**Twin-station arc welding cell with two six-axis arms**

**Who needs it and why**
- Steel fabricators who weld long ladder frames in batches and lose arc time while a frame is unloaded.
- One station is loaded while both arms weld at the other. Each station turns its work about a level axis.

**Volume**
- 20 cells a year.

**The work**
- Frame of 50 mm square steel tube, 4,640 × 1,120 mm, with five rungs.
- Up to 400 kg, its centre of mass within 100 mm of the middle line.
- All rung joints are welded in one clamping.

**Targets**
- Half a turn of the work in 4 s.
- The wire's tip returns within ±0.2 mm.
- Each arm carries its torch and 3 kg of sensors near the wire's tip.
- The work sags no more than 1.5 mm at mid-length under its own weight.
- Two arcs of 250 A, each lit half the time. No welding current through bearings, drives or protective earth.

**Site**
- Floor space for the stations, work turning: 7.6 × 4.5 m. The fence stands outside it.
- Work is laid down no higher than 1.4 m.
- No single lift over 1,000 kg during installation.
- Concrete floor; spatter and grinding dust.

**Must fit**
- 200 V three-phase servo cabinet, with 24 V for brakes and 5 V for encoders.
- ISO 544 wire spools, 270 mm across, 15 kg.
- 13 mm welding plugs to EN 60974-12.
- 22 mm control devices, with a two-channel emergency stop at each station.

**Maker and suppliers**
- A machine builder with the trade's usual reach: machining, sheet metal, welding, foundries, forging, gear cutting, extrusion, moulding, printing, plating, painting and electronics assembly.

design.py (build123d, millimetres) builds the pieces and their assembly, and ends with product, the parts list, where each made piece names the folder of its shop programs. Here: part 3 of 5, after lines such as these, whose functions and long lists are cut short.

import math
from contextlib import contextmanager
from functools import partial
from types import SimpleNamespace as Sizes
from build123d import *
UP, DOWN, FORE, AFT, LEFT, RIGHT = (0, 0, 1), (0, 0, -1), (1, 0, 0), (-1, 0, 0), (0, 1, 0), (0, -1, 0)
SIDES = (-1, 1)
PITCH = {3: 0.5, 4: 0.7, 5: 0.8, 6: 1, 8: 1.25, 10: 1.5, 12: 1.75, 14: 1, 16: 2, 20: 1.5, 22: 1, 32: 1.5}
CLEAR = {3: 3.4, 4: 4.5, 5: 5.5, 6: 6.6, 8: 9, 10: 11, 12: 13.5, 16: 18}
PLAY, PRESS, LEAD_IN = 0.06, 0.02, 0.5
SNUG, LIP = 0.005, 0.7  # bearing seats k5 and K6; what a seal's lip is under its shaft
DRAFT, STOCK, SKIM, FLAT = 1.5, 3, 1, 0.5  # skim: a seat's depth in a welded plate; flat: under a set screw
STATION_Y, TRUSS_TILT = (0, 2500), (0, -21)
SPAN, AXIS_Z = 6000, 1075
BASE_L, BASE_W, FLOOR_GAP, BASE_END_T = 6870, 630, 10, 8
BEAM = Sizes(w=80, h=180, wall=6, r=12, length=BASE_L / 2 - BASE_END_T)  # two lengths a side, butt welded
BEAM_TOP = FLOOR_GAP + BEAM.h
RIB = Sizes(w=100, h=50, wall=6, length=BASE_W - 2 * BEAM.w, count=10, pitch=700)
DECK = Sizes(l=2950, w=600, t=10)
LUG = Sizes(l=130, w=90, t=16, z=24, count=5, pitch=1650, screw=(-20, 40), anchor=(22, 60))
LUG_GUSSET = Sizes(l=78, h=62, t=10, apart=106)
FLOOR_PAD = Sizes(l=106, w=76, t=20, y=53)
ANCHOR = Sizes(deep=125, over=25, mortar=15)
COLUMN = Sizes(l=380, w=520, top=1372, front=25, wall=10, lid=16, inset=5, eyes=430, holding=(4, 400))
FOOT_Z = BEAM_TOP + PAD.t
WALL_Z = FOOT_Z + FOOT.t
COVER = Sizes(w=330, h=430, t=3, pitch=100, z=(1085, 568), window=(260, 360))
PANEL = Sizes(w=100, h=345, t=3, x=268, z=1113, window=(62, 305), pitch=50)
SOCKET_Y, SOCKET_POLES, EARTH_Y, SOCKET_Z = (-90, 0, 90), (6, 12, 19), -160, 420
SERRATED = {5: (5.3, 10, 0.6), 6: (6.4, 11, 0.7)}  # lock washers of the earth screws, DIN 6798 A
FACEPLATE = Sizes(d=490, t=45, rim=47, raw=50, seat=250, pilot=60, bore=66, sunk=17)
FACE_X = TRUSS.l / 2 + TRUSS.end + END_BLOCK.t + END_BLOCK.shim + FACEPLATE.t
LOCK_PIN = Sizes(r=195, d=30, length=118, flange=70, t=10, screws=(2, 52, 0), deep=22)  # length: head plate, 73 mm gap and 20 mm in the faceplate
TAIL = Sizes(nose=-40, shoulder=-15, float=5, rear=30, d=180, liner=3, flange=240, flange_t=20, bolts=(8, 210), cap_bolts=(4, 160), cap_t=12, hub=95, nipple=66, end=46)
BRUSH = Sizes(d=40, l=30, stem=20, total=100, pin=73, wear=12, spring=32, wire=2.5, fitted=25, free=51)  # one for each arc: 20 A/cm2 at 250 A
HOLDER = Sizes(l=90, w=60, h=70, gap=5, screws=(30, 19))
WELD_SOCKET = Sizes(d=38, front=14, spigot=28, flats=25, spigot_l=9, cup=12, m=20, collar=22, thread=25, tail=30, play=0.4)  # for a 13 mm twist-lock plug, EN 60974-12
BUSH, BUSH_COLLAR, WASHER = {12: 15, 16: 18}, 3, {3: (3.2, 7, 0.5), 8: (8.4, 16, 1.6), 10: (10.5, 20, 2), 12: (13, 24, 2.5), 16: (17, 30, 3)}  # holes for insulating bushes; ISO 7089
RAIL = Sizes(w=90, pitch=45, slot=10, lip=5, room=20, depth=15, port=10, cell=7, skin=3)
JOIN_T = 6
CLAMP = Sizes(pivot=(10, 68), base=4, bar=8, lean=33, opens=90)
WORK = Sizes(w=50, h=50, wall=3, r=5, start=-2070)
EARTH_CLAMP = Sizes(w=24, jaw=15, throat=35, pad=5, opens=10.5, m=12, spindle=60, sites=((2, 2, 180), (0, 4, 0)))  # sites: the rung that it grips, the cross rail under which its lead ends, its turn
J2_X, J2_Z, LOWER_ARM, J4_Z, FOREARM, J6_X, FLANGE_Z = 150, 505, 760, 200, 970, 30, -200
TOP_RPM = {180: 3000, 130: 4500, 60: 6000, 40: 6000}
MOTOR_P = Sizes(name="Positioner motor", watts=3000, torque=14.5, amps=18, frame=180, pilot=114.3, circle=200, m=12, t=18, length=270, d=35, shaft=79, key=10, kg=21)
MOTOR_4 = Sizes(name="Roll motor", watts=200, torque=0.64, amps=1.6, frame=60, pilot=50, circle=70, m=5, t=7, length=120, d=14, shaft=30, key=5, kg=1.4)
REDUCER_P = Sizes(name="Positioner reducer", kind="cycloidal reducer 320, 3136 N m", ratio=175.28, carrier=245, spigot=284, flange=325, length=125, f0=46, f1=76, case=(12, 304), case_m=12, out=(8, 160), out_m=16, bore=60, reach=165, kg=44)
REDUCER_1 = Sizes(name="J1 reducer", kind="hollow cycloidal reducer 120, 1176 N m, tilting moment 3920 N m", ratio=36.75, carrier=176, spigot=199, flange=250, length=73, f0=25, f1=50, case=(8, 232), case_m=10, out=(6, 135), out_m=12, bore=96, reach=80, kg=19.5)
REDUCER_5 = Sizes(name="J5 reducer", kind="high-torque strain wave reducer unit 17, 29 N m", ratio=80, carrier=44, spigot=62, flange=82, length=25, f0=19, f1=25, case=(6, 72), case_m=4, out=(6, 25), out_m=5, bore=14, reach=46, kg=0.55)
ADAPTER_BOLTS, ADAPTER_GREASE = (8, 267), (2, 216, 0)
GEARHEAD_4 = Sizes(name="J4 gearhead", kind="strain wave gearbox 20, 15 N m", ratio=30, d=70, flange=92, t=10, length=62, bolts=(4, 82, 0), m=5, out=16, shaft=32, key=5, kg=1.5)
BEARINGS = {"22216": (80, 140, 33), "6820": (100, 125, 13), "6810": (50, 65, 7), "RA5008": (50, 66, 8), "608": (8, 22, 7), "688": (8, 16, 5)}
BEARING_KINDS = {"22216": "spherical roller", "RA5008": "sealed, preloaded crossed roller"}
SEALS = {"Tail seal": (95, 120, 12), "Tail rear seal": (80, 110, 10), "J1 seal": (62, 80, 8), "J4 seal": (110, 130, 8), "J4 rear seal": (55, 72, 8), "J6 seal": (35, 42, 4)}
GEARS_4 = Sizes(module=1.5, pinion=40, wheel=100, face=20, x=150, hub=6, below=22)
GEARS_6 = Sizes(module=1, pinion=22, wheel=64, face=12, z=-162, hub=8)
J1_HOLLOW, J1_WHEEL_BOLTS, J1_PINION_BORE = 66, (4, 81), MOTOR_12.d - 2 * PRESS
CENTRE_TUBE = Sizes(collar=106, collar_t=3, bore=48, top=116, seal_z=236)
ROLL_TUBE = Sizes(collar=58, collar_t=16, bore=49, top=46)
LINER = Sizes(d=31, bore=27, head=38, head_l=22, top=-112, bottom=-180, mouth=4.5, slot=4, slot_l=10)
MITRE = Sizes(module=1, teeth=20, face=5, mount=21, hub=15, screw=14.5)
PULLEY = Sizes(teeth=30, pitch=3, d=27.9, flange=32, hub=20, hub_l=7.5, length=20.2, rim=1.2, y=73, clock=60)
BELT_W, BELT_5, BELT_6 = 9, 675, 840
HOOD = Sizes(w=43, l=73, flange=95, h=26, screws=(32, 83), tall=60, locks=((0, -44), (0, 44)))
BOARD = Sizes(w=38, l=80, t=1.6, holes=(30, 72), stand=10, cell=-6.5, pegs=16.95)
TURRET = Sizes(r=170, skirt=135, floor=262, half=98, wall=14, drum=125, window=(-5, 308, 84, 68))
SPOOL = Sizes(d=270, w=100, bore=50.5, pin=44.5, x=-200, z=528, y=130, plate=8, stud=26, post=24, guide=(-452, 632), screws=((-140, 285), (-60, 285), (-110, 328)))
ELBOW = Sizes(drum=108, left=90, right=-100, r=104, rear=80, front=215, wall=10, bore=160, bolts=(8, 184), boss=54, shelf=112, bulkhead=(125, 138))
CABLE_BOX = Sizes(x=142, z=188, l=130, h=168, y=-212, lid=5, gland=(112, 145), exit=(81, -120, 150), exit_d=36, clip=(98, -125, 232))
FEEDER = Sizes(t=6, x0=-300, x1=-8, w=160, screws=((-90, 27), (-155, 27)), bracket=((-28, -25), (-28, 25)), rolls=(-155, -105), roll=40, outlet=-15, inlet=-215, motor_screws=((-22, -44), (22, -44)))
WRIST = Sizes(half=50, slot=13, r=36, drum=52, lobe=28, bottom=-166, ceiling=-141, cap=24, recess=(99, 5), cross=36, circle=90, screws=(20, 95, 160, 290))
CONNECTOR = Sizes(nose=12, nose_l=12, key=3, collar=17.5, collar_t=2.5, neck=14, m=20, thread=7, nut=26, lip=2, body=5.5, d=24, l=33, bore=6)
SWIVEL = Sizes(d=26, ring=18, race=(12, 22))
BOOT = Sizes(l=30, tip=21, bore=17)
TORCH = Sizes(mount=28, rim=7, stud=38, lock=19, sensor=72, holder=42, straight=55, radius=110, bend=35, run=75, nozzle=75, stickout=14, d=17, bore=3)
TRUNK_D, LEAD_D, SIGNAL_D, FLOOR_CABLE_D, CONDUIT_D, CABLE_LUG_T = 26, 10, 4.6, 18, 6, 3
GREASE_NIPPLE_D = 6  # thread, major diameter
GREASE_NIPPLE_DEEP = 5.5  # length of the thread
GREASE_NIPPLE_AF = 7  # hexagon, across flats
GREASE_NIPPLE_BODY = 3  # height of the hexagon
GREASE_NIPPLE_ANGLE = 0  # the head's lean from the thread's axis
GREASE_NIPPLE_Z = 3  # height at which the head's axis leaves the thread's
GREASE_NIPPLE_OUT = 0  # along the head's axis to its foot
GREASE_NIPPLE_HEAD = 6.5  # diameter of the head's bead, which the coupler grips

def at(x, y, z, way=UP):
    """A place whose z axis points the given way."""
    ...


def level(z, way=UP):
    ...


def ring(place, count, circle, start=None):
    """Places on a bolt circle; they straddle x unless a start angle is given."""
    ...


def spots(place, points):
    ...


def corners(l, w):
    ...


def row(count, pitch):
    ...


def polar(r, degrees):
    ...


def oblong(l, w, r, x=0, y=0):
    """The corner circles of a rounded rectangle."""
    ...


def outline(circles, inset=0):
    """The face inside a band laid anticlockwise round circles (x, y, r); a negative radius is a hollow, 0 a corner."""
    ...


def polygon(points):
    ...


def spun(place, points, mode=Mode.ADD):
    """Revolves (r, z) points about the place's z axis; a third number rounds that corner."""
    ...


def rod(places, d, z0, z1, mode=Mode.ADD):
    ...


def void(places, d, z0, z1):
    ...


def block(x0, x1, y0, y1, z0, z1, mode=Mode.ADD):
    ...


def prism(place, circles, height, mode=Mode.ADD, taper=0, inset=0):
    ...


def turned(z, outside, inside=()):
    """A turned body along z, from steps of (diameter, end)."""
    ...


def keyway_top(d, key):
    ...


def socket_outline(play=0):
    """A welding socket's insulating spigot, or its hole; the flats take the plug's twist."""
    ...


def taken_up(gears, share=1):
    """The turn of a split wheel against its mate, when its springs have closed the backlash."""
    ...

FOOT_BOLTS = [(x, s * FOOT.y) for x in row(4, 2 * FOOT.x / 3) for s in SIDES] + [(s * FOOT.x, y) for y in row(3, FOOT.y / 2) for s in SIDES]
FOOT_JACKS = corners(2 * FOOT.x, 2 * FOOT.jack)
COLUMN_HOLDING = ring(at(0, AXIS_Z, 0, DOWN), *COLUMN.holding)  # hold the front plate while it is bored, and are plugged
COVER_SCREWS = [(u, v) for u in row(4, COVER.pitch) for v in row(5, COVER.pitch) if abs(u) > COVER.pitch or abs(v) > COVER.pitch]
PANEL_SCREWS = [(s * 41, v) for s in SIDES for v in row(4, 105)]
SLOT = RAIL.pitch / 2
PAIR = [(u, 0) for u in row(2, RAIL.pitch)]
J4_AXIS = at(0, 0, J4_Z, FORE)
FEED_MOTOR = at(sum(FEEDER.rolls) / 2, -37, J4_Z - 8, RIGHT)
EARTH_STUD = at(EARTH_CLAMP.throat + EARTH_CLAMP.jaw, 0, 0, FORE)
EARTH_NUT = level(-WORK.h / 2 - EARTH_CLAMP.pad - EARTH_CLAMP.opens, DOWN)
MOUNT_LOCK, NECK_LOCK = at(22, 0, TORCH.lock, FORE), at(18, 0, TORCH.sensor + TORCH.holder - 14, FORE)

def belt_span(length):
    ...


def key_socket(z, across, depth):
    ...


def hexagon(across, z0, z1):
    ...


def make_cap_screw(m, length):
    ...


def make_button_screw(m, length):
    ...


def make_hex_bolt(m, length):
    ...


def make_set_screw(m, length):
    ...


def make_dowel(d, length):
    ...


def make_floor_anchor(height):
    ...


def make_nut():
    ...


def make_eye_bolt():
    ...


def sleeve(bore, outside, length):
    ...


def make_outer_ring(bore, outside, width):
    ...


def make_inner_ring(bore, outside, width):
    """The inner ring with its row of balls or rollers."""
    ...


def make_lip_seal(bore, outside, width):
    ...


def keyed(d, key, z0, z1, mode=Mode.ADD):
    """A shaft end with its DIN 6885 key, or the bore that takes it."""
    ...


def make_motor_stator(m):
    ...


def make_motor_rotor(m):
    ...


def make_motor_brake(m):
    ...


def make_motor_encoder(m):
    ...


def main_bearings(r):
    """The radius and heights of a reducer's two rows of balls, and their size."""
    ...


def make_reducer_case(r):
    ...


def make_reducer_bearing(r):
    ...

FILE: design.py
def make_reducer_carrier(r):
    radius, heights, ball = main_bearings(r)
    with BuildPart() as carrier:
        rod(Pos(), r.carrier - PRESS, 0, r.length - 5)
        if r is REDUCER_5:
            rod(Pos(), r.carrier + 8, 10, 16)
        else:
            for z in heights:
                spun(Pos(), [(radius + u * (ball / 2 + 0.03), z + v * (ball / 2 + 0.03)) for u, v in ((-1, -1), (1, -1), (1, 1), (-1, 1))], Mode.SUBTRACT)
        void(Pos(), r.bore, 0, r.length)
        if r is not REDUCER_P:
            void(Pos(), r.bore + 8, r.length - 11.03, r.length - 6.97)
        void(ring(Pos(), *r.out), r.out_m, 0, 2 * r.out_m)
    return carrier.part


def make_reducer_input(r, motor):
    with BuildPart() as gear:
        if r is not REDUCER_P:  # a positioner's input gear is carried by the motor's shaft alone, and draws out with it
            rod(Pos(), r.bore + 8 - PLAY, r.length - 11, r.length - 7)
        if r is REDUCER_1:
            rod(Pos(), r.bore - PLAY, 20, r.reach)
            void(Pos(), J1_HOLLOW, 0, r.reach)
            void(ring(level(r.reach), *J1_WHEEL_BOLTS), 5, -14, 0)
        elif r is REDUCER_5:
            rod(Pos(), r.bore - PLAY, 4, r.length + 1)
            rod(Pos(), motor.d, 4, r.reach)
            block(motor.d / 2 - FLAT, motor.d, -motor.d, motor.d, r.length + 2, r.reach, Mode.SUBTRACT)
        else:
            rod(Pos(), r.bore - PLAY, 20, r.reach - 10)
            keyed(motor.d, motor.key, r.reach - motor.shaft, r.reach, Mode.SUBTRACT)
            void(Pos(), CLEAR[8], 0, r.reach)
            void(Pos(), 18, 0, r.reach - motor.shaft - 30)
    return gear.part


def make_cable_tube():
    """Clamped by its collar under the hollow reducer; keeps the harness off the fast input, and the grease in."""
    with BuildPart() as tube:
        turned(-CENTRE_TUBE.collar_t, [(CENTRE_TUBE.collar - 0.4, 0), (REDUCER_1.bore - 2 * PLAY, 16), (SEALS["J1 seal"][0], CENTRE_TUBE.top)], [(CENTRE_TUBE.bore, CENTRE_TUBE.top)])
    return tube.part


def make_gearhead_case(g):
    """z = 0 is the face of the flange that bears on the casting."""
    with BuildPart() as case:
        rod(Pos(), g.flange, 0, g.t)
        rod(Pos(), g.d - PLAY, -g.length, 0)
        void(ring(Pos(), *g.bolts), CLEAR[g.m], 0, g.t)
        void(Pos(), 0.7 * g.d + PLAY, 5.97 - g.length, -3.97)
        void(Pos(), 1.3 * g.out + PLAY, -g.length, g.t)
        if g is GEARHEAD_4:
            void(Pos(), MOTOR_4.pilot, 0, g.t)
            void(ring(Pos(), 4, MOTOR_4.circle), MOTOR_4.m, 0.5, g.t)
    return case.part


def make_gearhead_output(g):
    with BuildPart() as shaft:
        if g is GEARHEAD_4:
            rod(Pos(), 0.7 * g.d, 6 - g.length, -g.length / 2 - 0.03)
            rod(Pos(), 1.3 * g.out, ELBOW.rear - 2 - GEARS_4.x, -g.length / 2 - 1)
            keyed(g.out + PRESS, g.key, -g.length - g.shaft, -g.length - 5)
        else:
            rod(Pos(), 0.7 * g.d, -g.length / 2 + 0.03, -4)
            rod(Pos(), 1.3 * g.out, -5, WRIST.ceiling - GEARS_6.z - GEARS_6.face)
            rod(Pos(), g.out + PRESS, 0, g.t + g.shaft)
            rod(level(g.t + g.shaft), g.out + SNUG, 0, g.journal)
            block(0, g.out / 2 + 0.7, -g.key / 2, g.key / 2, g.t + g.shaft - 9, g.t + g.shaft - 1)
    return shaft.part


def make_gearhead_input(g):
    with BuildPart() as hub:
        if g is GEARHEAD_4:
            rod(Pos(), 0.7 * g.d, -g.length / 2 + 0.03, -4)
            keyed(MOTOR_4.d, MOTOR_4.key, g.t - MOTOR_4.shaft, 0, Mode.SUBTRACT)
        else:
            rod(Pos(), 0.7 * g.d, 6 - g.length, -g.length / 2 - 0.03)
            rod(Pos(), 1.3 * g.out, -g.length, -g.length / 2 - 1)
            void(Pos(), g.socket[0], -g.length, g.socket[1] - g.length)
            block(g.socket[0] / 2 - FLAT, 4, -2, 2, 1.5 - g.length, g.socket[1] - g.length)
    return hub.part


def make_mitre_gear():
    """The cones meet at the origin; the gear lies on +z."""
    m = MITRE
    cone = m.module * m.teeth / math.sqrt(2)
    point = lambda along, out: (along / cone * (cone + out) / math.sqrt(2), along / cone * (cone - out) / math.sqrt(2))
    form = [(-1.5, 0.82), (-0.5, 0.8), (0, 0.7), (0.5, 0.52), (1, 0.28)]
    with BuildPart() as gear:
        toe, heel = point(cone - m.face, -1.25), point(cone, -1.25)
        spun(Pos(), [(4, toe[1] + 1), (toe[0] - 1, toe[1] + 1), toe, heel, (m.hub / 2, sum(heel) - m.hub / 2), (m.hub / 2, m.mount - 1), (5.2, m.mount - 1), (5.2, m.mount), (4, m.mount)])
        ends = [Wire.make_polygon([(point(along, out)[0], s * half * along / cone, point(along, out)[1]) for s in SIDES for out, half in form[::s]]) for along in (cone - m.face + 0.05, cone - 0.05)]
        with PolarLocations(0, m.teeth):
            add(Solid.make_loft(ends, ruled=True))
        void(at(0, 0, m.screw, FORE), 3, 0, m.hub)
    return gear.part


def make_pulley():
    p = PULLEY
    groove = [(p.d / 2, -0.33), (p.d / 2 - 1.25, -0.2), (p.d / 2 - 1.25, 0.2), (p.d / 2, 0.33)]
    with BuildPart() as pulley:
        prism(level(p.hub_l + p.rim), [(*polar(r, (k + f) * 360 / p.teeth), 0) for k in range(p.teeth) for r, f in groove], p.length - p.hub_l - 2 * p.rim)
        rod(Pos(), p.hub, 0, p.hub_l)
        rod([level(p.hub_l), level(p.length - p.rim)], p.flange, 0, p.rim)
        void(Pos(), 8, 0, p.length)
        void(at(0, 0, p.hub_l / 2, FORE), 4, 0, p.hub)
    return pulley.part


def make_belt(length):
    """The back of a 3 mm toothed belt, with the teeth of its free spans."""
    r, span = PULLEY.d / 2, belt_span(length)
    path = [(-span, 0, r), (0, 0, r)]
    with BuildPart() as belt:
        with BuildSketch():
            add(outline(path, -1.2))
            add(outline(path), mode=Mode.SUBTRACT)
            for s in SIDES:
                rack = [(x - span / 2 + u, s * (r - v)) for x in row(int(span / PULLEY.pitch) - 6, PULLEY.pitch) for u, v in ((-1.1, 0.05), (0, 1.15), (1.1, 0.05))]
                add(polygon([(rack[0][0], s * (r + 0.5)), *rack, (rack[-1][0], s * (r + 0.5))][::s]))
        extrude(amount=BELT_W / 2, both=True)
    return belt.part


def make_p_clip(d, nut=False):
    """The screw is at the origin; the bundle runs along y."""
    eye = at(d / 2 + 12, 0, d / 2 + 2, LEFT)
    with BuildPart() as clip:
        rod(eye, d + 4, -7.5, 7.5)
        block(-7, d / 2 + 11, -7.5, 7.5, 0, 2)
        void(eye, d, -8, 8)
        void(Pos(), CLEAR[6], 0, 2)
        if nut:
            hexagon(10, 2, 7)
            void(Pos(), 6, 2, 7)
    return clip.part


def make_gland():
    with BuildPart() as gland:
        spun(Pos(), [(0, -9), (16, -9), (16, 0), (17.5, 0), (17.5, 20, 3), (0, 20)])
        hexagon(36, 0, 6)
        void(Pos(), TRUNK_D, -9, 20)
    return gland.part


def make_round_socket():
    with BuildPart() as socket:
        rod(Pos(), 20, -COLUMN.front, 0)
        hexagon(26, 0, 6)
        rod(Pos(), 23, 6, 26)
        void(Pos(), 19, 14, 26)
    return socket.part


def make_weld_socket():
    s = WELD_SOCKET
    with BuildPart() as socket:
        hexagon(s.collar, 2, 8)
        rod(Pos(), s.m, -s.thread, 2)
        rod(Pos(), 16, -s.tail, -s.thread)
        void(Pos(), 13, -16, 8)
    return socket.part


def make_socket_bush():
    s = WELD_SOCKET
    with BuildPart() as bush:
        spun(Pos(), [(0, 0), (s.d / 2, 0), (s.d / 2 - 2, s.front, 2), (0, s.front)])
        extrude(socket_outline(), s.spigot_l, dir=DOWN)
        key_socket(s.front, s.collar + 0.2, s.front - 2)
        void(Pos(), s.m + 0.2, -s.spigot_l, s.front)
    return bush.part


def make_socket_cup():
    s = WELD_SOCKET
    with BuildPart() as cup:
        add(sleeve(s.m + 0.2, s.d, s.cup))
        void(Pos(), s.spigot + s.play, 0, s.spigot_l - 2)
    return cup.part


def make_earth_clamp_frame():
    """About the middle of the tube that it grips; its fixed jaw lies flat on top."""
    c, top = EARTH_CLAMP, WORK.h / 2
    low, back = EARTH_NUT.position.Z, c.throat + c.jaw
    with BuildPart() as frame:
        prism(at(0, c.w / 2, 0, RIGHT), oblong(back + c.jaw, top - low + 2 * c.jaw, 4, (back - c.jaw) / 2, (top + low) / 2), c.w)
        prism(at(0, c.w / 2, 0, RIGHT), oblong(2 * c.throat, top - low, 5, 0, (top + low) / 2), c.w, Mode.SUBTRACT)
        void(EARTH_NUT, c.m, 0, c.jaw)
        void(EARTH_STUD, 10, -c.jaw, 0)
    return frame.part


def make_earth_clamp_spindle():
    c = EARTH_CLAMP
    with BuildPart() as spindle:
        rod(Pos(), c.w, 0, c.pad)
        rod(Pos(), c.m, c.pad, c.spindle)
        rod(at(0, 0, c.spindle - 8, LEFT), 7, -35, 35)
    return spindle.part


def make_return_brush():
    with BuildPart() as brush:
        rod(Pos(), BRUSH.d - 0.2, -HOLDER.gap, BRUSH.l)
        rod(Pos(), BRUSH.stem, BRUSH.l, BRUSH.total)
        void(at(0, 0, -TAIL.hub / 2, LEFT), TAIL.hub, -BRUSH.d, BRUSH.d)
        void(Pos(), 10, BRUSH.total - 20, BRUSH.total)
        void(at(0, 0, BRUSH.pin, LEFT), 4, -BRUSH.stem, BRUSH.stem)
    return brush.part


def make_insulating_bush(m, length):
    with BuildPart() as bush:
        rod(Pos(), WASHER[m][1], 0, BUSH_COLLAR)
        rod(Pos(), BUSH[m] - 0.2, -length, 0)
        void(Pos(), m + 0.2, -length, BUSH_COLLAR)
    return bush.part


def make_grease_nipple():
    lean = math.radians(GREASE_NIPPLE_ANGLE)
    along = (math.sin(lean), 0, math.cos(lean))
    with BuildPart() as nipple:
        Cylinder(GREASE_NIPPLE_D / 2, GREASE_NIPPLE_DEEP, align=(Align.CENTER, Align.CENTER, Align.MAX))
        chamfer(nipple.edges().group_by(Axis.Z)[0], 0.6)
        with BuildSketch():
            RegularPolygon(GREASE_NIPPLE_AF / 2, 6, major_radius=False, rotation=30)  # a flat faces +x
        extrude(amount=GREASE_NIPPLE_BODY)
        with BuildSketch(Plane(origin=(0, 0, GREASE_NIPPLE_Z), x_dir=(along[2], 0, -along[0]), z_dir=(0, -1, 0))):  # half the head
            f = GREASE_NIPPLE_OUT
            Polygon((0, 0), (3, 0), (3, f), (2.45, f + 1.4), (2.45, f + 2.8), (GREASE_NIPPLE_HEAD / 2, f + 3.8), (GREASE_NIPPLE_HEAD / 2, f + 4.9), (1.6, f + 7.5), (0, f + 7.5), align=None)
        revolve(axis=Axis((0, 0, GREASE_NIPPLE_Z), along))
        with Locations(Plane(origin=(0, 0, GREASE_NIPPLE_Z), x_dir=(along[2], 0, -along[0]), z_dir=along).offset(GREASE_NIPPLE_OUT + 7.5)):
            Cylinder(1, 1, mode=Mode.SUBTRACT)
            with Locations((0, 0, -0.9)):
                Sphere(0.9)  # the ball that closes it
        with Locations((0, 0, -GREASE_NIPPLE_DEEP)):
            Cylinder(1.25, GREASE_NIPPLE_DEEP + GREASE_NIPPLE_Z, align=(Align.CENTER, Align.CENTER, Align.MIN), mode=Mode.SUBTRACT)
    return nipple.part


def make_grommet():
    r = (CABLE_BOX.exit_d + LIP) / 2
    with BuildPart() as grommet:
        spun(Pos(), [(16, -15), (r, -15), (r, 0), (22, 0), (22, 3), (16, 3, 2)])
    return grommet.part


def make_edge_bush():
    r = ROLL_TUBE.bore / 2 + PRESS
    with BuildPart() as bush:
        spun(Pos(), [(r - 1.5, -12), (r, -12), (r, 0), (r + 2.5, 0), (r + 2.5, 2), (r - 1.5, 2, 3)])
    return bush.part


def pack_plug(d, z0, z1):
    """A keyed nose that pushes in, the collar for its union nut, and a body of this size on its neck."""
    c = CONNECTOR
    with BuildPart() as plug:
        keyed(c.nose - PLAY, c.key - PLAY, -c.nose_l, 0)
        rod(Pos(), c.collar, 0, c.collar_t)
        rod(Pos(), c.neck, c.collar_t, z0)
        rod(Pos(), d, z0, z1)
        void(Pos(), c.bore, -c.nose_l, z1)
    return plug.part


def pack_socket(mouth):
    """The keyed bore for a hose pack's plug."""
    c = CONNECTOR
    void(mouth, c.nose, -c.nose_l - 1, 0)
    add(mouth * Pos(0, -c.key / 2, -c.nose_l - 1) * Solid.make_box(keyway_top(c.nose, c.key), c.key, c.nose_l + 1), mode=Mode.SUBTRACT)


def make_feeder_connector():
    return pack_plug(CONNECTOR.d, CONNECTOR.body, CONNECTOR.l)


def make_torch_connector():
    return pack_plug(SWIVEL.ring, *SWIVEL.race)


def make_swivel_housing():
    """Its lugs lie in the wrist liner's slots, so that the torch turns and the hose pack doesn't."""
    c, s = CONNECTOR, SWIVEL
    lugs = LINER.bottom - (FLANGE_Z - TORCH.mount + TORCH.stud)
    with BuildPart() as housing:
        turned(c.body, [(s.d, c.l)])
        prism(at(0, LINER.d / 2 - 0.3, 0, RIGHT), [(0, lugs + z, LINER.slot / 2 - 0.2) for z in (0, LINER.slot_l - 3)], LINER.d - 0.6)
        void(Pos(), c.neck + PLAY, c.body, s.race[0])
        void(Pos(), s.ring + PLAY, s.race[0] - PLAY / 2, s.race[1] + PLAY / 2)
        void(Pos(), c.bore, c.body, c.l)
    return housing.part


def make_union_nut():
    c = CONNECTOR
    start, top = LEAD_IN - c.thread, c.collar_t + c.lip
    with BuildPart() as nut:
        turned(start, [(c.nut, top)])
        void(ring(Pos(), 12, c.nut + 1.5), 3, start, top)
        void(Pos(), c.m, start, c.collar_t)
        void(Pos(), c.neck + 0.4, start, top)
    return nut.part


def make_pack_boot():
    with BuildPart() as boot:
        spun(Pos(), [(BOOT.bore / 2, 0), (CONNECTOR.d / 2, 0), (BOOT.tip / 2, BOOT.l), (BOOT.bore / 2, BOOT.l)])
    return boot.part


def make_socket_nut():
    with BuildPart() as nut:
        hexagon(24, 0, 5)
        void(Pos(), 20, 0, 5)
    return nut.part


def make_fitting(m):
    with BuildPart() as fitting:
        rod(Pos(), m, -16, 0)
        hexagon(m + 4, 0, 6)
        rod(Pos(), m + 1, 6, 18)
        void(Pos(), 5, -16, 18)
    return fitting.part


def make_bulkhead():
    with BuildPart() as housing:
        prism(Pos(), oblong(HOOD.w, HOOD.flange, 4), 4)
        prism(Pos(), oblong(HOOD.w - 1, HOOD.l, 4), HOOD.h)
        prism(Pos(), oblong(34, 64, 3), -10)
        void(spots(Pos(), corners(*HOOD.screws)), CLEAR[4], 0, 4)
        prism(Pos(), [(*p, 5) for p in HOOD.locks], HOOD.h - 8)
        void(spots(level(HOOD.h - 8), HOOD.locks), 4, -12, 0)
    return housing.part


def make_hood():
    with BuildPart() as hood:
        prism(level(-8), oblong(HOOD.w + 4, HOOD.l + 5, 6), HOOD.tall + 8)
        fillet(hood.edges().group_by(Axis.Z)[-1], 5)
        prism(level(-8), [(*p, 5) for p in HOOD.locks], 7)
        void(spots(Pos(), HOOD.locks), CLEAR[4], -8, 0)
        prism(Pos(), oblong(HOOD.w - 1, HOOD.l, 4), -8, Mode.SUBTRACT)
        rod(Pos(), 28, HOOD.tall, HOOD.tall + 20)
    return hood.part


def make_standoff():
    with BuildPart() as post:
        hexagon(5.5, 0, BOARD.stand)
        rod(Pos(), 3, -5, 0)
        void(Pos(), 3, 3, BOARD.stand)
    return post.part


def make_button(d, height):
    with BuildPart() as head:
        spun(Pos(), [(0, -16), (11, -16), (11, 0), (15, 0), (15, 8), (11, 8), (11, height - 9), (d / 2, height - 9), (d / 2, height, 3), (0, height)])
    return head.part


def make_contact_block():
    with BuildPart() as contacts:
        prism(Pos(), oblong(30, 40, 3), 42)
        void(Pos(), 22, 0, 15)
    return contacts.part


def make_clamp_base():
    (px, pz), c = CLAMP.pivot, CLAMP
    with BuildPart() as base:
        prism(Pos(), oblong(44, 84, 4), c.base)
        for s in SIDES:
            prism(at(0, s * (c.bar / 2 + 0.1), 0, RIGHT), [(-18, 4, 4), (54, 4, 4), (px, pz, 11)], -s * 4)
            prism(at(0, s * (c.bar / 2 + 0.1), 0, RIGHT), [(-3, 14, 3), (32, 14, 3), (px, pz - 30, 3)], -s * 4, Mode.SUBTRACT)
        rod(at(px, 0, pz, RIGHT), 8, -11, 11)
        block(px + 6, px + 12, -5, 5, pz - 22, pz - 12)
        void(spots(Rot(0, 0, 90), PAIR), CLEAR[8], 0, c.base)
    return base.part


def make_clamp_lever():
    """Arm, spindle and handle, about their pivot."""
    (px, pz), c = CLAMP.pivot, CLAMP
    spindle, pad = at(RAIL.w / 2 + SLOT + WORK.w / 2 - px, 0, 0), JOIN_T + WORK.h - pz
    side = at(0, c.bar / 2, 0, RIGHT)
    with BuildPart() as lever:
        block(-20, spindle.position.X + 10, -c.bar / 2, c.bar / 2, -6, 6)
        prism(side, [(0, 0, 9), (*polar(70, c.lean), 6)], c.bar)
        rod(spindle, 20, pad, pad + 5)
        rod(spindle, 7, pad, 18)
        void(side, 8 + PLAY, 0, c.bar)
    return lever.part


def make_clamp_grip():
    with BuildPart() as grip:
        spun(Rot(0, 90 - CLAMP.lean, 0), [(0, 50), (10, 50), (12.5, 100), (11, 128, 8), (0, 128)])
        add(make_clamp_lever(), mode=Mode.SUBTRACT)
    return grip.part


def make_spool_axle():
    with BuildPart() as axle:
        rod(Pos(), 16, -SPOOL.stud, 0)
        hexagon(36, 0, 15)
        rod(Pos(), 24, 15, 110)
        rod(Pos(), 34, 100, 110)  # friction brake
    return axle.part

def make_spool_hub():
    start = SPOOL.y - TURRET.half - STOCK - SPOOL.plate
    with BuildPart() as hub:
        rod(Pos(), 104, 15.05, start)
        rod(Pos(), SPOOL.bore - 0.5, start, start + SPOOL.w)
        rod(Pos(), 48, start, start + SPOOL.w + 16)
        rod(at(SPOOL.pin, 0, start), 9, 0, 12)  # barrel and driving pin for an ISO 544 spool
        void(Pos(), 24 + PLAY, 0, 111)
        void(Pos(), 34 + PLAY, 100, 111)
    return hub.part


def make_spool_nut():
    with BuildPart() as nut:
        rod(Pos(), 84, 0, 4)
        rod(Pos(), 62, 4, 18)
        rod(ring(Pos(), 6, 64), 14, 4, 18)
        void(Pos(), 48, 0, 18)
    return nut.part


def make_spool():
    r, w = SPOOL.d / 2, SPOOL.w
    with BuildPart() as spool:
        spun(Pos(), [(SPOOL.bore / 2, 0), (r, 0), (r, 4), (72, 4), (72, w - 4), (r, w - 4), (r, w), (SPOOL.bore / 2, w)])
        for k in range(6):
            prism(level(14) * Rot(0, 0, 60 * k), [(33, -12, 3), (56, -25, 3), (64, 0, 3), (56, 25, 3), (33, 12, 3)], w, Mode.SUBTRACT)
        void(at(SPOOL.pin, 0, 0), 10, 0, 14)
    return spool.part


def make_feeder_body():
    """In the elbow's coordinates: gear case, roll plate, pressure arms and knob, outlet block and inlet tube."""
    f, foot, mid = FEEDER, ELBOW.shelf + FEEDER.t, sum(FEEDER.rolls) / 2
    with BuildPart() as body:
        prism(level(foot), oblong(110, 80, 6, mid + 7, -2), 8)
        prism(at(0, -9, 0, RIGHT), [(mid - 30, foot + 12, 8), (mid + 30, foot + 12, 8), (mid + 68, J4_Z - 20, 10), (mid + 62, J4_Z + 50, 8), (mid - 62, J4_Z + 50, 8), (mid - 68, J4_Z - 20, 10)], 28)
        for x in f.rolls:
            rod(at(x, -9, J4_Z + f.roll / 2 - 2, LEFT), f.roll - 6, 0, 17)
            rod(at(x, -9, J4_Z - f.roll / 2 - 0.6, LEFT), 10, 0, 19)
            rod(at(x, -9, J4_Z - f.roll / 2 - 0.6, LEFT), 16, 17.1, 21)
        rod(at(f.rolls[0], -9, J4_Z - f.roll / 2 - 0.6, LEFT), f.roll, 1, 16)
        block(mid - 55, mid + 66, -10, 12, J4_Z + 38, J4_Z + 50)
        rod(at(mid + 56, 0, J4_Z + 40), 24, 11, 56)
        rod(at(mid + 56, 0, J4_Z), 8, 0, 52)
        block(mid + 50, f.outlet - 15, -20, 20, J4_Z - 20, J4_Z + 20)
        rod(J4_AXIS, 30, f.outlet - 16, f.outlet - CONNECTOR.thread - 2)
        rod(J4_AXIS, CONNECTOR.m, f.outlet - 16, f.outlet)
        pack_socket(J4_AXIS * level(f.outlet))
        rod(J4_AXIS, 22, f.inlet, mid - 50)
        void(spots(level(foot), f.screws), CLEAR[6], 0, 8)
        void(spots(FEED_MOTOR, f.motor_screws), CLEAR[5], -28, 0)
    return body.part


def make_feeder_motor():
    with BuildPart() as motor:
        spun(Pos(), [(0, 0), (66, 0), (66, 34, 6), (28, 34), (28, 58, 4), (0, 58)])
        void(spots(Pos(), FEEDER.motor_screws), 5, 0, 10)
    return motor.part


def make_shock_sensor():
    t = TORCH
    with BuildPart() as sensor:
        spun(Pos(), [(0, -t.stud), (10, -t.stud), (10, 0), (25, 0), (25, 10), (23, 12), (23, 44), (25, 46), (25, 56), (21, 60), (24, 65), (19, t.sensor), (19, t.sensor + t.holder - 6), (14, t.sensor + t.holder), (8, t.sensor + t.holder), (8, t.sensor + t.holder - 22), (0, t.sensor + t.holder - 22)])
        void(Pos(), t.bore, -t.stud, t.sensor + t.holder)
        pack_socket(level(-t.stud, DOWN))
        void(at(0, 0, t.lock - t.mount, FORE), 5, 6, 11)
        void(NECK_LOCK, 5, -12, 1)
    return sensor.part


NECK_END = Pos(-TORCH.radius, 0, TORCH.straight) * Rot(0, -TORCH.bend, 0) * Pos(TORCH.radius, 0, TORCH.run)


def make_torch_neck():
    t = TORCH
    with BuildPart() as neck:
        rod(Pos(), 16, -20, 0)
        rod(Pos(), t.d + 2, 0, t.straight)
        with BuildSketch(Plane.XY.offset(t.straight)):
            Circle(t.d / 2)
            Circle(t.bore / 2, mode=Mode.SUBTRACT)
        revolve(axis=Axis((-t.radius, 0, t.straight), RIGHT), revolution_arc=t.bend)
        rod(NECK_END, t.d + 2, -t.run - 0.5, 0)
        rod(NECK_END, 16, 0, 14)
        rod(NECK_END, 12, 14, t.nozzle - 24)
        void(NECK_END, 6, t.nozzle - 34, t.nozzle)
        void(Pos(), t.bore + 1, -20, t.straight)
        void(NECK_END, t.bore + 1, -t.run - 1, t.nozzle)
        void(NECK_END * at(0, 0, 28, LEFT), t.bore, -7, 7)  # the gas leaves here into the nozzle
    return neck.part


def make_gas_nozzle():
    with BuildPart() as nozzle:
        spun(Pos(), [(8, 0), (11, 0), (11, TORCH.nozzle - 22), (8.5, TORCH.nozzle), (7, TORCH.nozzle), (8, TORCH.nozzle - 22)])
    return nozzle.part


def make_contact_tip():
    with BuildPart() as tip:
        spun(Pos(), [(0, -8), (3, -8), (3, 0), (4, 0), (4, 16), (2, 22), (0.6, 22), (0.6, 24 + TORCH.stickout), (0, 24 + TORCH.stickout)])
    return tip.part


def make_sealing_cap():
    with BuildPart() as cap:
        rod(Pos(), WRIST.cross + LIP, 0, 3)
    return cap.part


# ---------------------------------------------------------------- the list of pieces

STEEL, C45, GEAR_STEEL, IRON, CAST_ALU, ALU = "mild steel S235", "steel C45", "alloy steel 42CrMo4", "cast iron", "aluminium A356", "aluminium 6061-T6"
GREY, YELLOW, BLUE, BLACK = "#46626f paint", "#f2ae00 paint", "#0c8fd6 paint", "black paint"
MADE = [
    (STEEL, GREY, ["Base beam", "Base rib", "Base end", "Deck", "Column pad", "Lug", "Lug gusset", "Floor pad", "Floor plate", "Pedestal post", "Pedestal gusset", "Pedestal top"]),
    (STEEL, GREY, ["Chord", "Truss post", "Truss tie", "Diagonal", "Plan brace", "Truss end", "End block", "Rail seat"]),
    (STEEL, YELLOW, ["Column foot", "Head plate", "Tail plate", "Column back", "Column side", "Button side", "Column top", "Column cover", "Return cover"]),
    (STEEL, "white paint", ["Button plate"]),
    (STEEL, BLACK, ["Faceplate", "Faceplate skirt", "Feeder bracket", "Spool bracket"]),
    (STEEL, BLUE, ["Shoulder cap", "Elbow cap", "Cable guard", "Cable shelf", "Socket plate", "Battery hatch", "Box lid"]),
    (STEEL, "zinc steel", ["Tee plate", "Corner plate", "Fish plate", "Slot bar 2", "Slot bar 4", "Slot bar 5", "Slot bar 7", "Motor plate", "Tail shim"]),
    (C45, "blackened steel", ["Motor adapter", "Lock pin", "Tail housing", "Tail shaft", "Tail cap", "Pilot plug", "Trunnion", "Cross shaft", "Offset shaft", "Tool flange", "Roll shaft", "Roll tube", "Wrist tube"]),
    (GEAR_STEEL, "steel", ["J1 pinion", "J1 wheel", "J4 pinion", "J4 wheel", "J4 split wheel", "J6 pinion", "J6 wheel", "J6 split wheel"]),
    (IRON, BLUE, ["Arm base", "Turret"]),
    (CAST_ALU, BLUE, ["Lower arm", "Elbow", "Forearm", "Wrist", "Prong cover"]),
    (ALU, BLUE, ["Roll cartridge", "Wrist cap"]),
    (ALU, "aluminium", ["Locator", "Push block"]),
    ("aluminium 6063-T6", "aluminium", ["Long rail", "Cross rail"]),
    ("copper", "copper", ["Slip disc"]),
    ("spring steel", "steel", ["Brush spring"]),
    ("phenolic laminate", "#2a1d16 plastic", ["Brush holder", "Torch mount", "Head insulator", "Insulating pilot", "Tail insulator"]),
    ("acetal (POM)", "white plastic", ["Cable tube"]),
    ("acetal (POM)", "black plastic", ["Guide post"]),
    ("FR4", "green plastic", ["Battery board"]),
    ("spring steel", "steel", ["J4 scissor spring", "J6 scissor spring"]),
    (C45, "blackened steel", ["Bearing retainer"]),
    ("acetal (POM)", "black plastic", ["Wrist liner"]),
    ("PA12", BLUE, ["Hose guide"]),
]
PIECES, SHAPES, PLACES = {}, {}, {}
for material, finish, names in MADE:
    for name in names:
        folder = name.lower().replace(" ", "_")
        PIECES[name] = {"folder": folder, "material": material, "finish": finish}
        SHAPES[name] = globals()["make_" + folder]


def buy(name, sold_as, shape, finish=None, material=None, grams=None, threads=None, **more):
    entry = {"bought": sold_as, "finish": finish, "material": material, "grams": grams, "threads": threads, **more}
    PIECES[name], SHAPES[name] = {k: v for k, v in entry.items() if v is not None}, shape
    return name


def point(place, x=0, y=0, z=0):
    return [round(v, 4) for v in (place * Pos(x, y, z)).position]


def heading(place, way=UP):
    return [round(v, 7) for v in (place * Pos(way)).position - place.position]


def thread(places, d, z0, z1, male=False, pitch=None):
    return [{"male": male, "d": d, "pitch": pitch or PITCH[d], "from": point(p, z=z0), "to": point(p, z=z1)} for p in places]


def male(d, z0, z1, pitch=None):
    return thread([Pos()], d, z0, z1, True, pitch)


def female(d, z0, z1, pitch=None):
    return thread([Pos()], d, z0, z1, False, pitch)


# ---------------------------------------------------------------- assembly: copies, bodies, joins and order are noted as the cell is built

# Screws on whatever turns or shakes go in with medium threadlocker; flanges and plugs that hold grease get liquid gasket

BODIES, STEPS = {"frame": []}, [[]]
JOINS, JOINTS, COUPLES, DRIVES, STOPS, TOOLS, MOUNTED, HARNESSES, CABLES, CARRIES = ([] for _ in range(10))


def copy_of(piece, place, body="frame"):
    PLACES.setdefault(piece, []).append(place)
    BODIES.setdefault(body, []).append(name := f"{piece}-{len(PLACES[piece])}")
    return name


def step(names, way, travel):
    STEPS[-1].append({"put": names, "from": way, "travel": travel} if any("put" in s for s in STEPS[-1]) else {"put": names})
    return names


def fit(piece, places, body="frame", way=UP, travel=150):
    """Puts copies in, from the way given in their own coordinates, and gives their names (one name for one place)."""
    if not isinstance(places, list):
        return fit(piece, [places], body, way, travel)[0]
    names, steps = [copy_of(piece, p, body) for p in places], {}
    for name, place in zip(names, places):
        steps.setdefault(tuple(heading(place, way)), []).append(name)
    for direction, together in steps.items():
        step(together, list(direction), travel)
    return names


@contextmanager
def aside(name, way=UP, travel=600):
    STEPS.append([])
    yield
    steps = STEPS.pop()
    STEPS[-1].append({"group": name, "steps": steps})
    step(["@" + name], list(way), travel)


def join(how, these, those):
    listed = lambda names: [names] if isinstance(names, str) else names
    JOINS.extend([a, b, how] for a in listed(these) for b in listed(those))


def fit_in(piece, frame, holes, grip, body, travel, then=None):
    """Copies in these holes; then gives, for a hole, the further moves out of a tight place."""
    places = [frame * hole * Pos(0, 0, grip) for hole in holes]
    if not then:
        return fit(piece, places, body, travel=travel)
    for hole, place in zip(holes, places):
        STEPS[-1].append({"put": [copy_of(piece, place, body)], "path": [heading(place, (0, 0, travel)), *(heading(frame, move) for move in then(hole.position))]})
    return [s["put"][0] for s in STEPS[-1][-len(holes) :]]


def screws(m, length, frame, holes, grip=0, body="frame", kind="Screw", then=None):
    standard, shape, finish = {"Screw": ("ISO4762", make_cap_screw, "blackened steel"), "Bright screw": ("ISO4762", make_cap_screw, "zinc steel"), "Button screw": ("ISO7380", make_button_screw, "blackened steel"),
                               "Bolt": ("ISO4017", make_hex_bolt, "blackened steel"), "Set screw": ("ISO4026", make_set_screw, "blackened steel")}[kind]
    piece = buy(f"{kind} M{m}x{length}", f"{standard} M{m}x{length}", partial(shape, m, length), finish)
    return fit_in(piece, frame, holes, grip, body, length + 2, then)


def washers(m, frame, holes, grip=0, body="frame", then=None):
    """Puts hardened washers on, and gives the grip with them."""
    fit_in(buy(f"Washer M{m}", f"ISO7089 M{m}", partial(sleeve, *WASHER[m]), "blackened steel"), frame, holes, grip, body, 80, then)
    return grip + WASHER[m][2]


def earth_screw(m, length, frame, hole, lug, then=None):
    """It holds nothing but the earth wire's lug, on a serrated washer that bites through the paint."""
    washer = buy(f"Lock washer M{m}", f"serrated lock washer DIN 6798 A {SERRATED[m][0]}, drawn flat", partial(sleeve, *SERRATED[m]), "zinc steel", "spring steel")
    fit_in(washer, frame, [hole], 0, "frame", length + 2, then)
    return screws(m, length, frame, [hole], SERRATED[m][2] + lug, kind="Bright screw", then=then)[0]


def insulated_screws(m, length, through, frame, holes, body="frame", then=None):
    bush = buy(f"Insulating bush M{m}", f"flange insulating bush M{m} x {through}, glass laminate", partial(make_insulating_bush, m, through), "#2a1d16 plastic", "phenolic laminate")
    fit_in(bush, frame, holes, 0, body, through + 2, then)
    screws(m, length, frame, holes, washers(m, frame, holes, BUSH_COLLAR, body, then), body, then=then)


def dowels(d, length, places, body="frame"):
    return fit(buy(f"Dowel {d}x{length}", f"ISO2338 {d}x{length}", partial(make_dowel, d, length)), places, body)


def nuts(places, body="frame"):
    return fit(buy("Nut M16", "ISO4032 M16", make_nut, "blackened steel"), places, body, travel=40)


def bearing(size, place, outer_body, inner_body, way=UP, travel=40):
    bore, outside, width = BEARINGS[size]
    sold_as = f"{BEARING_KINDS.get(size, 'sealed ball')} bearing {size}, {bore} x {outside} x {width}"
    grams = round(0.0022 * (outside**2 - bore**2) * width, 1)
    rings = [copy_of(buy(f"Bearing {size} {part} ring", sold_as, partial(shape, *BEARINGS[size]), "ground steel", "bearing steel", grams), place, body)
             for part, shape, body in (("outer", make_outer_ring, outer_body), ("inner", make_inner_ring, inner_body))]
    return step(rings, heading(place, way), travel)


def seal(name, place, body, way):
    bore, outside, width = SEALS[name]
    return fit(buy(name, f"radial shaft seal {bore} x {outside} x {width}", partial(make_lip_seal, bore - LIP, outside + 0.3, width), "black rubber", "rubber NBR", round(0.001 * (outside**2 - bore**2) * width)), place, body, way, 40)


def hinge(name, on, moves, place, way=UP, **more):
    JOINTS.append({"name": name, "type": "hinge", "on": on, "moves": moves, "at": point(place), "axis": heading(place, way), **more})


def couple(follows, drive, between, **more):
    COUPLES.append({"follows": follows, "drive": drive, "between": between, **more})


def motor(m, place, on, axis, rotor_turn=0):
    """Puts a servo motor on its seat; its rotor is the body and the joint '<axis> rotor'."""
    sold_as = f"AC servo motor 200 V {m.watts} W, {m.torque} N m at {m.amps} A, to {TOP_RPM[m.frame]} rpm, flange {m.frame}, with 24 V brake and absolute encoder"
    rotor, end_hole = f"{axis} rotor", female(8, -m.shaft, 18 - m.shaft) if m.d > 20 else None
    parts = (("stator", make_motor_stator, on, 0.6, BLACK, None), ("rotor", make_motor_rotor, rotor, 0.22, "steel", end_hole), ("brake", make_motor_brake, on, 0.14, BLACK, None), ("encoder", make_motor_encoder, on, 0.04, "black plastic", None))
    names = [copy_of(buy(f"{m.name} {part}", sold_as, partial(shape, m), finish, "steel", round(1000 * m.kg * share), threads), place * Rot(0, 0, rotor_turn * (body == rotor)), body)
             for part, shape, body, share, finish, threads in parts]
    step(names, heading(place), m.shaft + 200)
    hinge(rotor, on, rotor, place)
    return Sizes(stator=names[0], rotor=names[1], encoder=names[3], joint=rotor, place=place, size=m)


def motor_screws(unit, length, body):
    screws(unit.size.m, length, unit.place, ring(Pos(), 4, unit.size.circle), unit.size.t, body)


def reducer(r, m, place, case_body, carrier_body, input_body, way=DOWN, input_turn=0, carrier_place=None):
    sold_as = f"{r.kind}, {r.ratio} to 1"
    shapes = {"case": make_reducer_case(r), "carrier": make_reducer_carrier(r), "input": make_reducer_input(r, m), "main bearing": make_reducer_bearing(r)}
    density = 1000 * r.kg / sum(shape.volume for shape in shapes.values())
    part = lambda name, threads=None: buy(f"{r.name} {name}", sold_as, lambda: shapes[name], "steel", "alloy steel", round(density * shapes[name].volume), threads)
    rear = thread(ring(level(r.length), *ADAPTER_BOLTS), 8, 0, -20) if r is REDUCER_P else None
    top = thread(ring(level(r.reach), *J1_WHEEL_BOLTS), 5, 0, -14) if r is REDUCER_1 else None
    names = [copy_of(part("case", rear), place, case_body),
             copy_of(part("carrier", thread(ring(Pos(), *r.out), r.out_m, 0, 2 * r.out_m)), carrier_place or place, carrier_body)]
    gear = copy_of(part("input", top), place * Rot(0, 0, input_turn), input_body)
    if r is not REDUCER_P:
        names.append(gear)
    if r is not REDUCER_5:
        names += [copy_of(part("main bearing"), place * level(z), case_body) for z in main_bearings(r)[1]]
        names += [copy_of(buy(f"{r.name} seal", sold_as, partial(make_lip_seal, r.carrier - LIP, r.carrier + 14, 8), "black rubber", "rubber NBR"), place * level(6), case_body)]
    step(names, heading(place, way), r.reach + 60)
    return Sizes(case=names[0], carrier=names[1], input=gear)


def gearhead(g, place, body, output_body, input_body, output_turn=0):
    sold_as = f"{g.kind}, {g.ratio} to 1"
    holes = thread(ring(level(g.t), 4, MOTOR_4.circle), MOTOR_4.m, 0, 0.5 - g.t) if g is GEARHEAD_4 else None
    parts = (("case", make_gearhead_case, body, 0.55, holes, 0), ("output", make_gearhead_output, output_body, 0.3, None, output_turn), ("input", make_gearhead_input, input_body, 0.15, None, 0))
    names = [copy_of(buy(f"{g.name} {part}", sold_as, partial(shape, g), "blackened steel", "alloy steel", round(1000 * g.kg * share), threads), place * Rot(0, 0, turn), on) for part, shape, on, share, threads, turn in parts]
    return step(names, heading(place), 150)


def drive(axis, unit, rated, peak, speed, **more):
    DRIVES.append({"joint": axis, "by": [unit.stator, unit.rotor], "rated": rated, "peak": peak, "speed": speed, "brake": True, **more})


def meshed(place, count, mate, mate_count):
    """The turn about its z that sets a pinion's teeth in the gaps of its mate."""
    bearing_of = lambda a, b: math.degrees(math.atan2((p := (a.inverse() * b).position).Y, p.X))
    same = Vector(heading(place)).dot(Vector(heading(mate)))
    return (bearing_of(place, mate) + same * bearing_of(mate, place) * mate_count / count + 180 / count) % (360 / count)


def weld_socket(place, thickness):
    """The live core is clamped between a keyed bush and a cup, and touches no steel."""
    s, sold_as = WELD_SOCKET, "welding cable panel socket 50-70, 400 A"
    fit(buy("Socket bush", f"insulating front of a {sold_as}", make_socket_bush, "black plastic", "PA6-GF30 V0"), place, travel=40)
    socket = fit(buy("Welding socket", f"core of a {sold_as}", make_weld_socket, "brass", "brass", 70, male(s.m, 0, -s.thread)), place)
    fit(buy("Socket cup", f"insulating back of a {sold_as}", make_socket_cup, "black plastic", "PA6-GF30 V0"), place * level(-thickness, DOWN), travel=40)
    fit(buy("Socket nut", "hex lock nut M20x1.5", make_socket_nut, "brass", "brass", 8, female(s.m, 0, 5)), place * level(-thickness - s.cup, DOWN), travel=40)
    return socket


def scissor_wheel(name, gears, s, place, bolts, length, body):
    """The split wheel is laid over the free springs and turned until the sleeves drop in; the screws clamp only sleeves and wheel.
    It enters the mesh first, and the output is turned against the springs until the fixed half follows."""
    wheel, half, holes = fit(f"{name} wheel", place, body), gears.face / 2, ring(Pos(), *bolts)
    fit(f"{name} scissor spring", [p * at(0, -s.fitted / 2, 0, LEFT) for p in ring(place * level(half), *s.springs)], body, RIGHT)
    fit(f"{name} split wheel", place * level(half) * taken_up(gears), body)
    bore = WASHER[s.m][0]
    spacer = buy(f"Wheel sleeve M{s.m}", f"hardened spacer sleeve {bore} x {s.sleeve} x {half:g}", partial(sleeve, bore, s.sleeve, half), "blackened steel", "steel")
    fit_in(spacer, place, holes, half, body, 80)
    screws(s.m, length, place, holes, washers(s.m, place, holes, gears.face, body), body)
    return wheel


def anchor(plates, places, grip):
    """Rods are bonded into the concrete; the mortar also fills the plates' holes round them, so that they take shear without play."""
    above = 5 * round((grip + ANCHOR.over) / 5)
    piece = buy(f"Floor anchor {ANCHOR.deep + above}", f"bonded anchor M16 x {ANCHOR.deep + above}, rod and mortar", partial(make_floor_anchor, above), "zinc steel", "steel", round(1.5 * above), male(16, above, ANCHOR.mortar))
    for plate, stud in zip(plates, fit(piece, places, travel=300)):
        join("glue", stud, plate)
    grip = washers(16, Pos(), places, grip)
    nuts([place * level(grip) for place in places])
    MOUNTED.extend(dict.fromkeys(plates))


def build_base(n, s):
    with aside(f"base {n}"):
        beams = {(a, b): fit("Base beam", s * Pos(a * BEAM.length / 2, b * (BASE_W - BEAM.w) / 2, FLOOR_GAP + BEAM.h / 2), travel=300) for b in SIDES for a in SIDES}
        half = lambda x: [beams[1 if x > 0 else -1, b] for b in SIDES]
        for b in SIDES:
            join("weld", beams[-1, b], beams[1, b])
        xs = row(RIB.count, RIB.pitch)
        for x, rib in zip(xs, fit("Base rib", [s * Plane((x - RIB.h / 2, 0, FLOOR_GAP + BEAM.h / 2 + 25), x_dir=LEFT, z_dir=FORE).location for x in xs], way=LEFT, travel=300)):
            join("weld", rib, half(x))
        for a in SIDES:
            end = s * Rot(0, 0, 90 - 90 * a)
            join("weld", fit("Base end", end * at(BEAM.length, 0, FLOOR_GAP + BEAM.h / 2, FORE)), half(a))
            join("weld", fit("Column pad", end * at((SPAN + COLUMN.l) / 2, 0, BEAM_TOP)), half(a))
            join("weld", fit("Deck", end * at(DECK.l / 2, 0, BEAM_TOP)), half(a))
        sites = [(x, b) for b in SIDES for x in row(LUG.count, LUG.pitch)]
        places = [s * Pos(x, b * BASE_W / 2, LUG.z) * Rot(0, 0, 90 - 90 * b) for x, b in sites]
        lugs = fit("Lug", places, way=LEFT)
        for k in SIDES:
            gussets = fit("Lug gusset", [p * at((k * LUG_GUSSET.apart - LUG_GUSSET.t) / 2, 0, LUG.t, FORE) for p in places], way=FORE)
            for (x, b), lug, gusset in zip(sites, lugs, gussets):
                join("weld", gusset, [lug, beams[1 if x + k * b > 0 else -1, b]])
        for (x, b), lug in zip(sites, lugs):
            join("weld", lug, beams[1 if x > 0 else -1, b])
        nuts([p * at(*LUG.screw, LUG.t) for p in places])
        screws(16, 50, Pos(), [p * at(*LUG.screw, FLOOR_PAD.t - LUG.z) for p in places], 50, kind="Bolt")
    pads = fit("Floor pad", [p * level(-LUG.z) for p in places], way=LEFT)
    anchor(pads, [p * at(*LUG.anchor, -LUG.z) for p in places], LUG.z + LUG.t)


def build_column(c, front, panel_side=0):
    foot = fit("Column foot", c * at(COLUMN.l / 2, 0, FOOT_Z))
    plate = fit(front, c * at(0, 0, 0, FORE), way=DOWN)
    y = COLUMN.w / 2 - COLUMN.inset - COLUMN.wall / 2
    sides = [fit("Button side" if s == panel_side else "Column side", c * at(0, s * y + COLUMN.wall / 2, 0, RIGHT), way=(0, 0, -s)) for s in SIDES]
    back = fit("Column back", c * at(COLUMN.l - COLUMN.wall, 0, 0, FORE))
    top = fit("Column top", c * at(COLUMN.l / 2, 0, COLUMN.top - COLUMN.lid))
    join("weld", [plate, back], [foot, top, *sides])
    join("weld", sides, [foot, top])
    screws(10, 10, c * at(0, 0, 0, FORE), COLUMN_HOLDING, kind="Set screw")
    fit(buy("Eye bolt", "eye bolt DIN580 M16, 700 kg", make_eye_bolt, "zinc steel", "steel C15E", 280, male(16, 0, -27)), [c * at(COLUMN.l / 2, y, COLUMN.top) for y in row(2, COLUMN.eyes)])


def close_column(c, covers):
    for piece, z in zip(covers, COVER.z):
        if piece:
            fit(piece, c * at(COLUMN.l, 0, z, FORE))
        screws(6, 12, c, spots(at(COLUMN.l, 0, z, FORE), COVER_SCREWS), COVER.t)


def bolt_column(c):
    screws(16, 40, c, spots(at(COLUMN.l / 2, 0, WALL_Z), FOOT_BOLTS), then=lambda p: [(0, 0, 20), (0, math.copysign(600, p.Y), 0)])
    screws(16, 70, c, spots(at(COLUMN.l / 2, 0, FOOT_Z), FOOT_JACKS), 70)


def build_faceplate(name, end, body, pilot):
    place = end * at(FACE_X - FACEPLATE.t, 0, 0, FORE)
    with aside(name, heading(end, AFT), 200):
        plate = fit("Faceplate", place, body)
        join("weld", fit("Faceplate skirt", place * level(FACEPLATE.rim), body), plate)
        join("press", fit(pilot, place, body), plate)
    screws(16, 50, place, ring(level(0, DOWN), *REDUCER_P.out), -FACEPLATE.sunk, body)


BUTTONS = (("Stop button", "emergency stop button 22 mm, 40 mm head, twist release", 40, 32, "red"), ("Start button", "push button 22 mm, green, lit 24 V", 24, 18, "green"),
           ("Hold button", "push button 22 mm, red, lit 24 V", 24, 18, "#8c1420"), ("Ready button", "push button 22 mm, amber, lit 24 V", 24, 18, "#d9a066"),
           ("Jog button", "push button 22 mm, black", 24, 18, "black"), ("Jog button", "push button 22 mm, black", 24, 18, "black"))


def build_headstock(n, c, end, panel_side):
    axis, body, r = f"P{n}", f"truss {n}", REDUCER_P
    out = c * at(FACE_X - SPAN / 2, 0, AXIS_Z, FORE)
    with aside(f"headstock {n}"):
        build_column(c, "Head plate", panel_side)
        lock, way_out = at(COLUMN.front, 0, AXIS_Z + LOCK_PIN.r, FORE), lambda p: [(0, 0, -50), (600, 0, 0)]  # through the upper service opening
        fit_in("Lock pin", c, [lock], 0, "frame", 80, way_out)
        screws(8, 25, c, ring(lock, *LOCK_PIN.screws), LOCK_PIN.t, then=way_out)
        with aside(f"{axis} drive", heading(out, DOWN), 500):
            gear = reducer(r, MOTOR_P, out, "frame", body, f"{axis} rotor", input_turn=-90, carrier_place=end * at(FACE_X, 0, 0, FORE))
            fit("Motor adapter", out * level(r.length))
            screws(8, 55, out, ring(level(r.reach), *ADAPTER_BOLTS))
            screws(8, 10, out, ring(level(r.reach), *ADAPTER_GREASE), kind="Set screw")  # grease plugs
        screws(r.case_m, 50, out, ring(level(r.f0, DOWN), *r.case))
        build_faceplate(f"head faceplate {n}", end, body, "Insulating pilot")
        with aside(f"{axis} motor", heading(out), 500):  # the input gear is screwed on at the bench; both pass the upper service opening
            servo = motor(MOTOR_P, out * level(r.reach) * Rot(0, 0, -90), "frame", axis)
            step([gear.input], heading(out, DOWN), 100)
            screws(8, 45, out, [level(r.reach - MOTOR_P.shaft, DOWN)], 30, servo.joint)
        motor_screws(servo, 40, "frame")
        sockets = [fit(buy(f"Round socket {poles}", f"M23 panel socket, {poles} poles, M20x1.5", make_round_socket, "nickel", "brass", 70, male(20, 0, -COLUMN.front)), c * at(0, y, SOCKET_Z, AFT))
                   for poles, y in zip(SOCKET_POLES, SOCKET_Y)]
        panel = c * at(PANEL.x, panel_side * (COLUMN.w / 2 - COLUMN.inset), PANEL.z, (0, panel_side, 0)) * Rot(0, 0, 90 + 90 * panel_side)
        stations = [panel * Pos(0, -v, 0) for v in row(len(BUTTONS), PANEL.pitch)]
        with aside(f"buttons {n}", heading(panel), 150):
            fit("Button plate", panel)
            for (name, sold_as, d, height, colour), place in zip(BUTTONS, stations):
                fit(buy(name, sold_as, partial(make_button, d, height), colour + " plastic", "PA6", 25, male(22, 0, -16)), place * level(PANEL.t))
            blocks = fit(buy("Contact block", "contact block for 22 mm buttons, two contacts or contact and LED, 24 V 4 A", make_contact_block, "black plastic", "PA6", 30, female(22, 0, 15)), [p * level(0, DOWN) for p in stations])
        screws(5, 12, panel, spots(Pos(), PANEL_SCREWS), PANEL.t)
        earth = earth_screw(6, 12, c, at(COLUMN.front, EARTH_Y, SOCKET_Z, FORE), 1, then=lambda p: [(100, -EARTH_Y, 100), (600, 0, 0)])
        wire_headstock(n, c, servo, sockets, earth, blocks, stations)
        close_column(c, ["Column cover"] * 2)
    bolt_column(c)
    tilt = TRUSS_TILT[n - 1]
    hinge(axis, "frame", body, out, range=[-360 - tilt, 360 - tilt])
    couple(servo.joint, axis, [gear.input, gear.carrier], ratio=r.ratio, unit=True)
    drive(axis, servo, 2000, 5000, 68)


def build_brush(name, tip):
    """A sprung brush in its holder; gives the screw that takes its cable."""
    sold_as = f"copper-graphite earthing brush {BRUSH.d} x {BRUSH.l} on a copper stem, 300 A"
    with aside(name, heading(tip, LEFT), 400):
        fit("Brush holder", tip * level(HOLDER.gap))
        fit("Brush spring", tip * level(BRUSH.l), way=DOWN)
        brush = fit(buy("Return brush", sold_as, make_return_brush, "copper", "copper", 380, female(10, BRUSH.total, BRUSH.total - 20)), tip, way=DOWN)
        join("press", fit(buy("Spring pin 4x36", "slotted spring pin 4 x 36", partial(sleeve, 2.5, 4.1, 36), "steel", "spring steel", 2), tip * at(0, -18, BRUSH.pin, LEFT)), brush)
        stud = screws(10, 20, tip, [level(BRUSH.total)], CABLE_LUG_T)[0]
    STEPS[-1][-1] = {"put": ["@" + name], "path": [heading(tip, move) for move in ((0, 100, 0), (0, 0, -100), (0, 400, 0))]}
    return stud
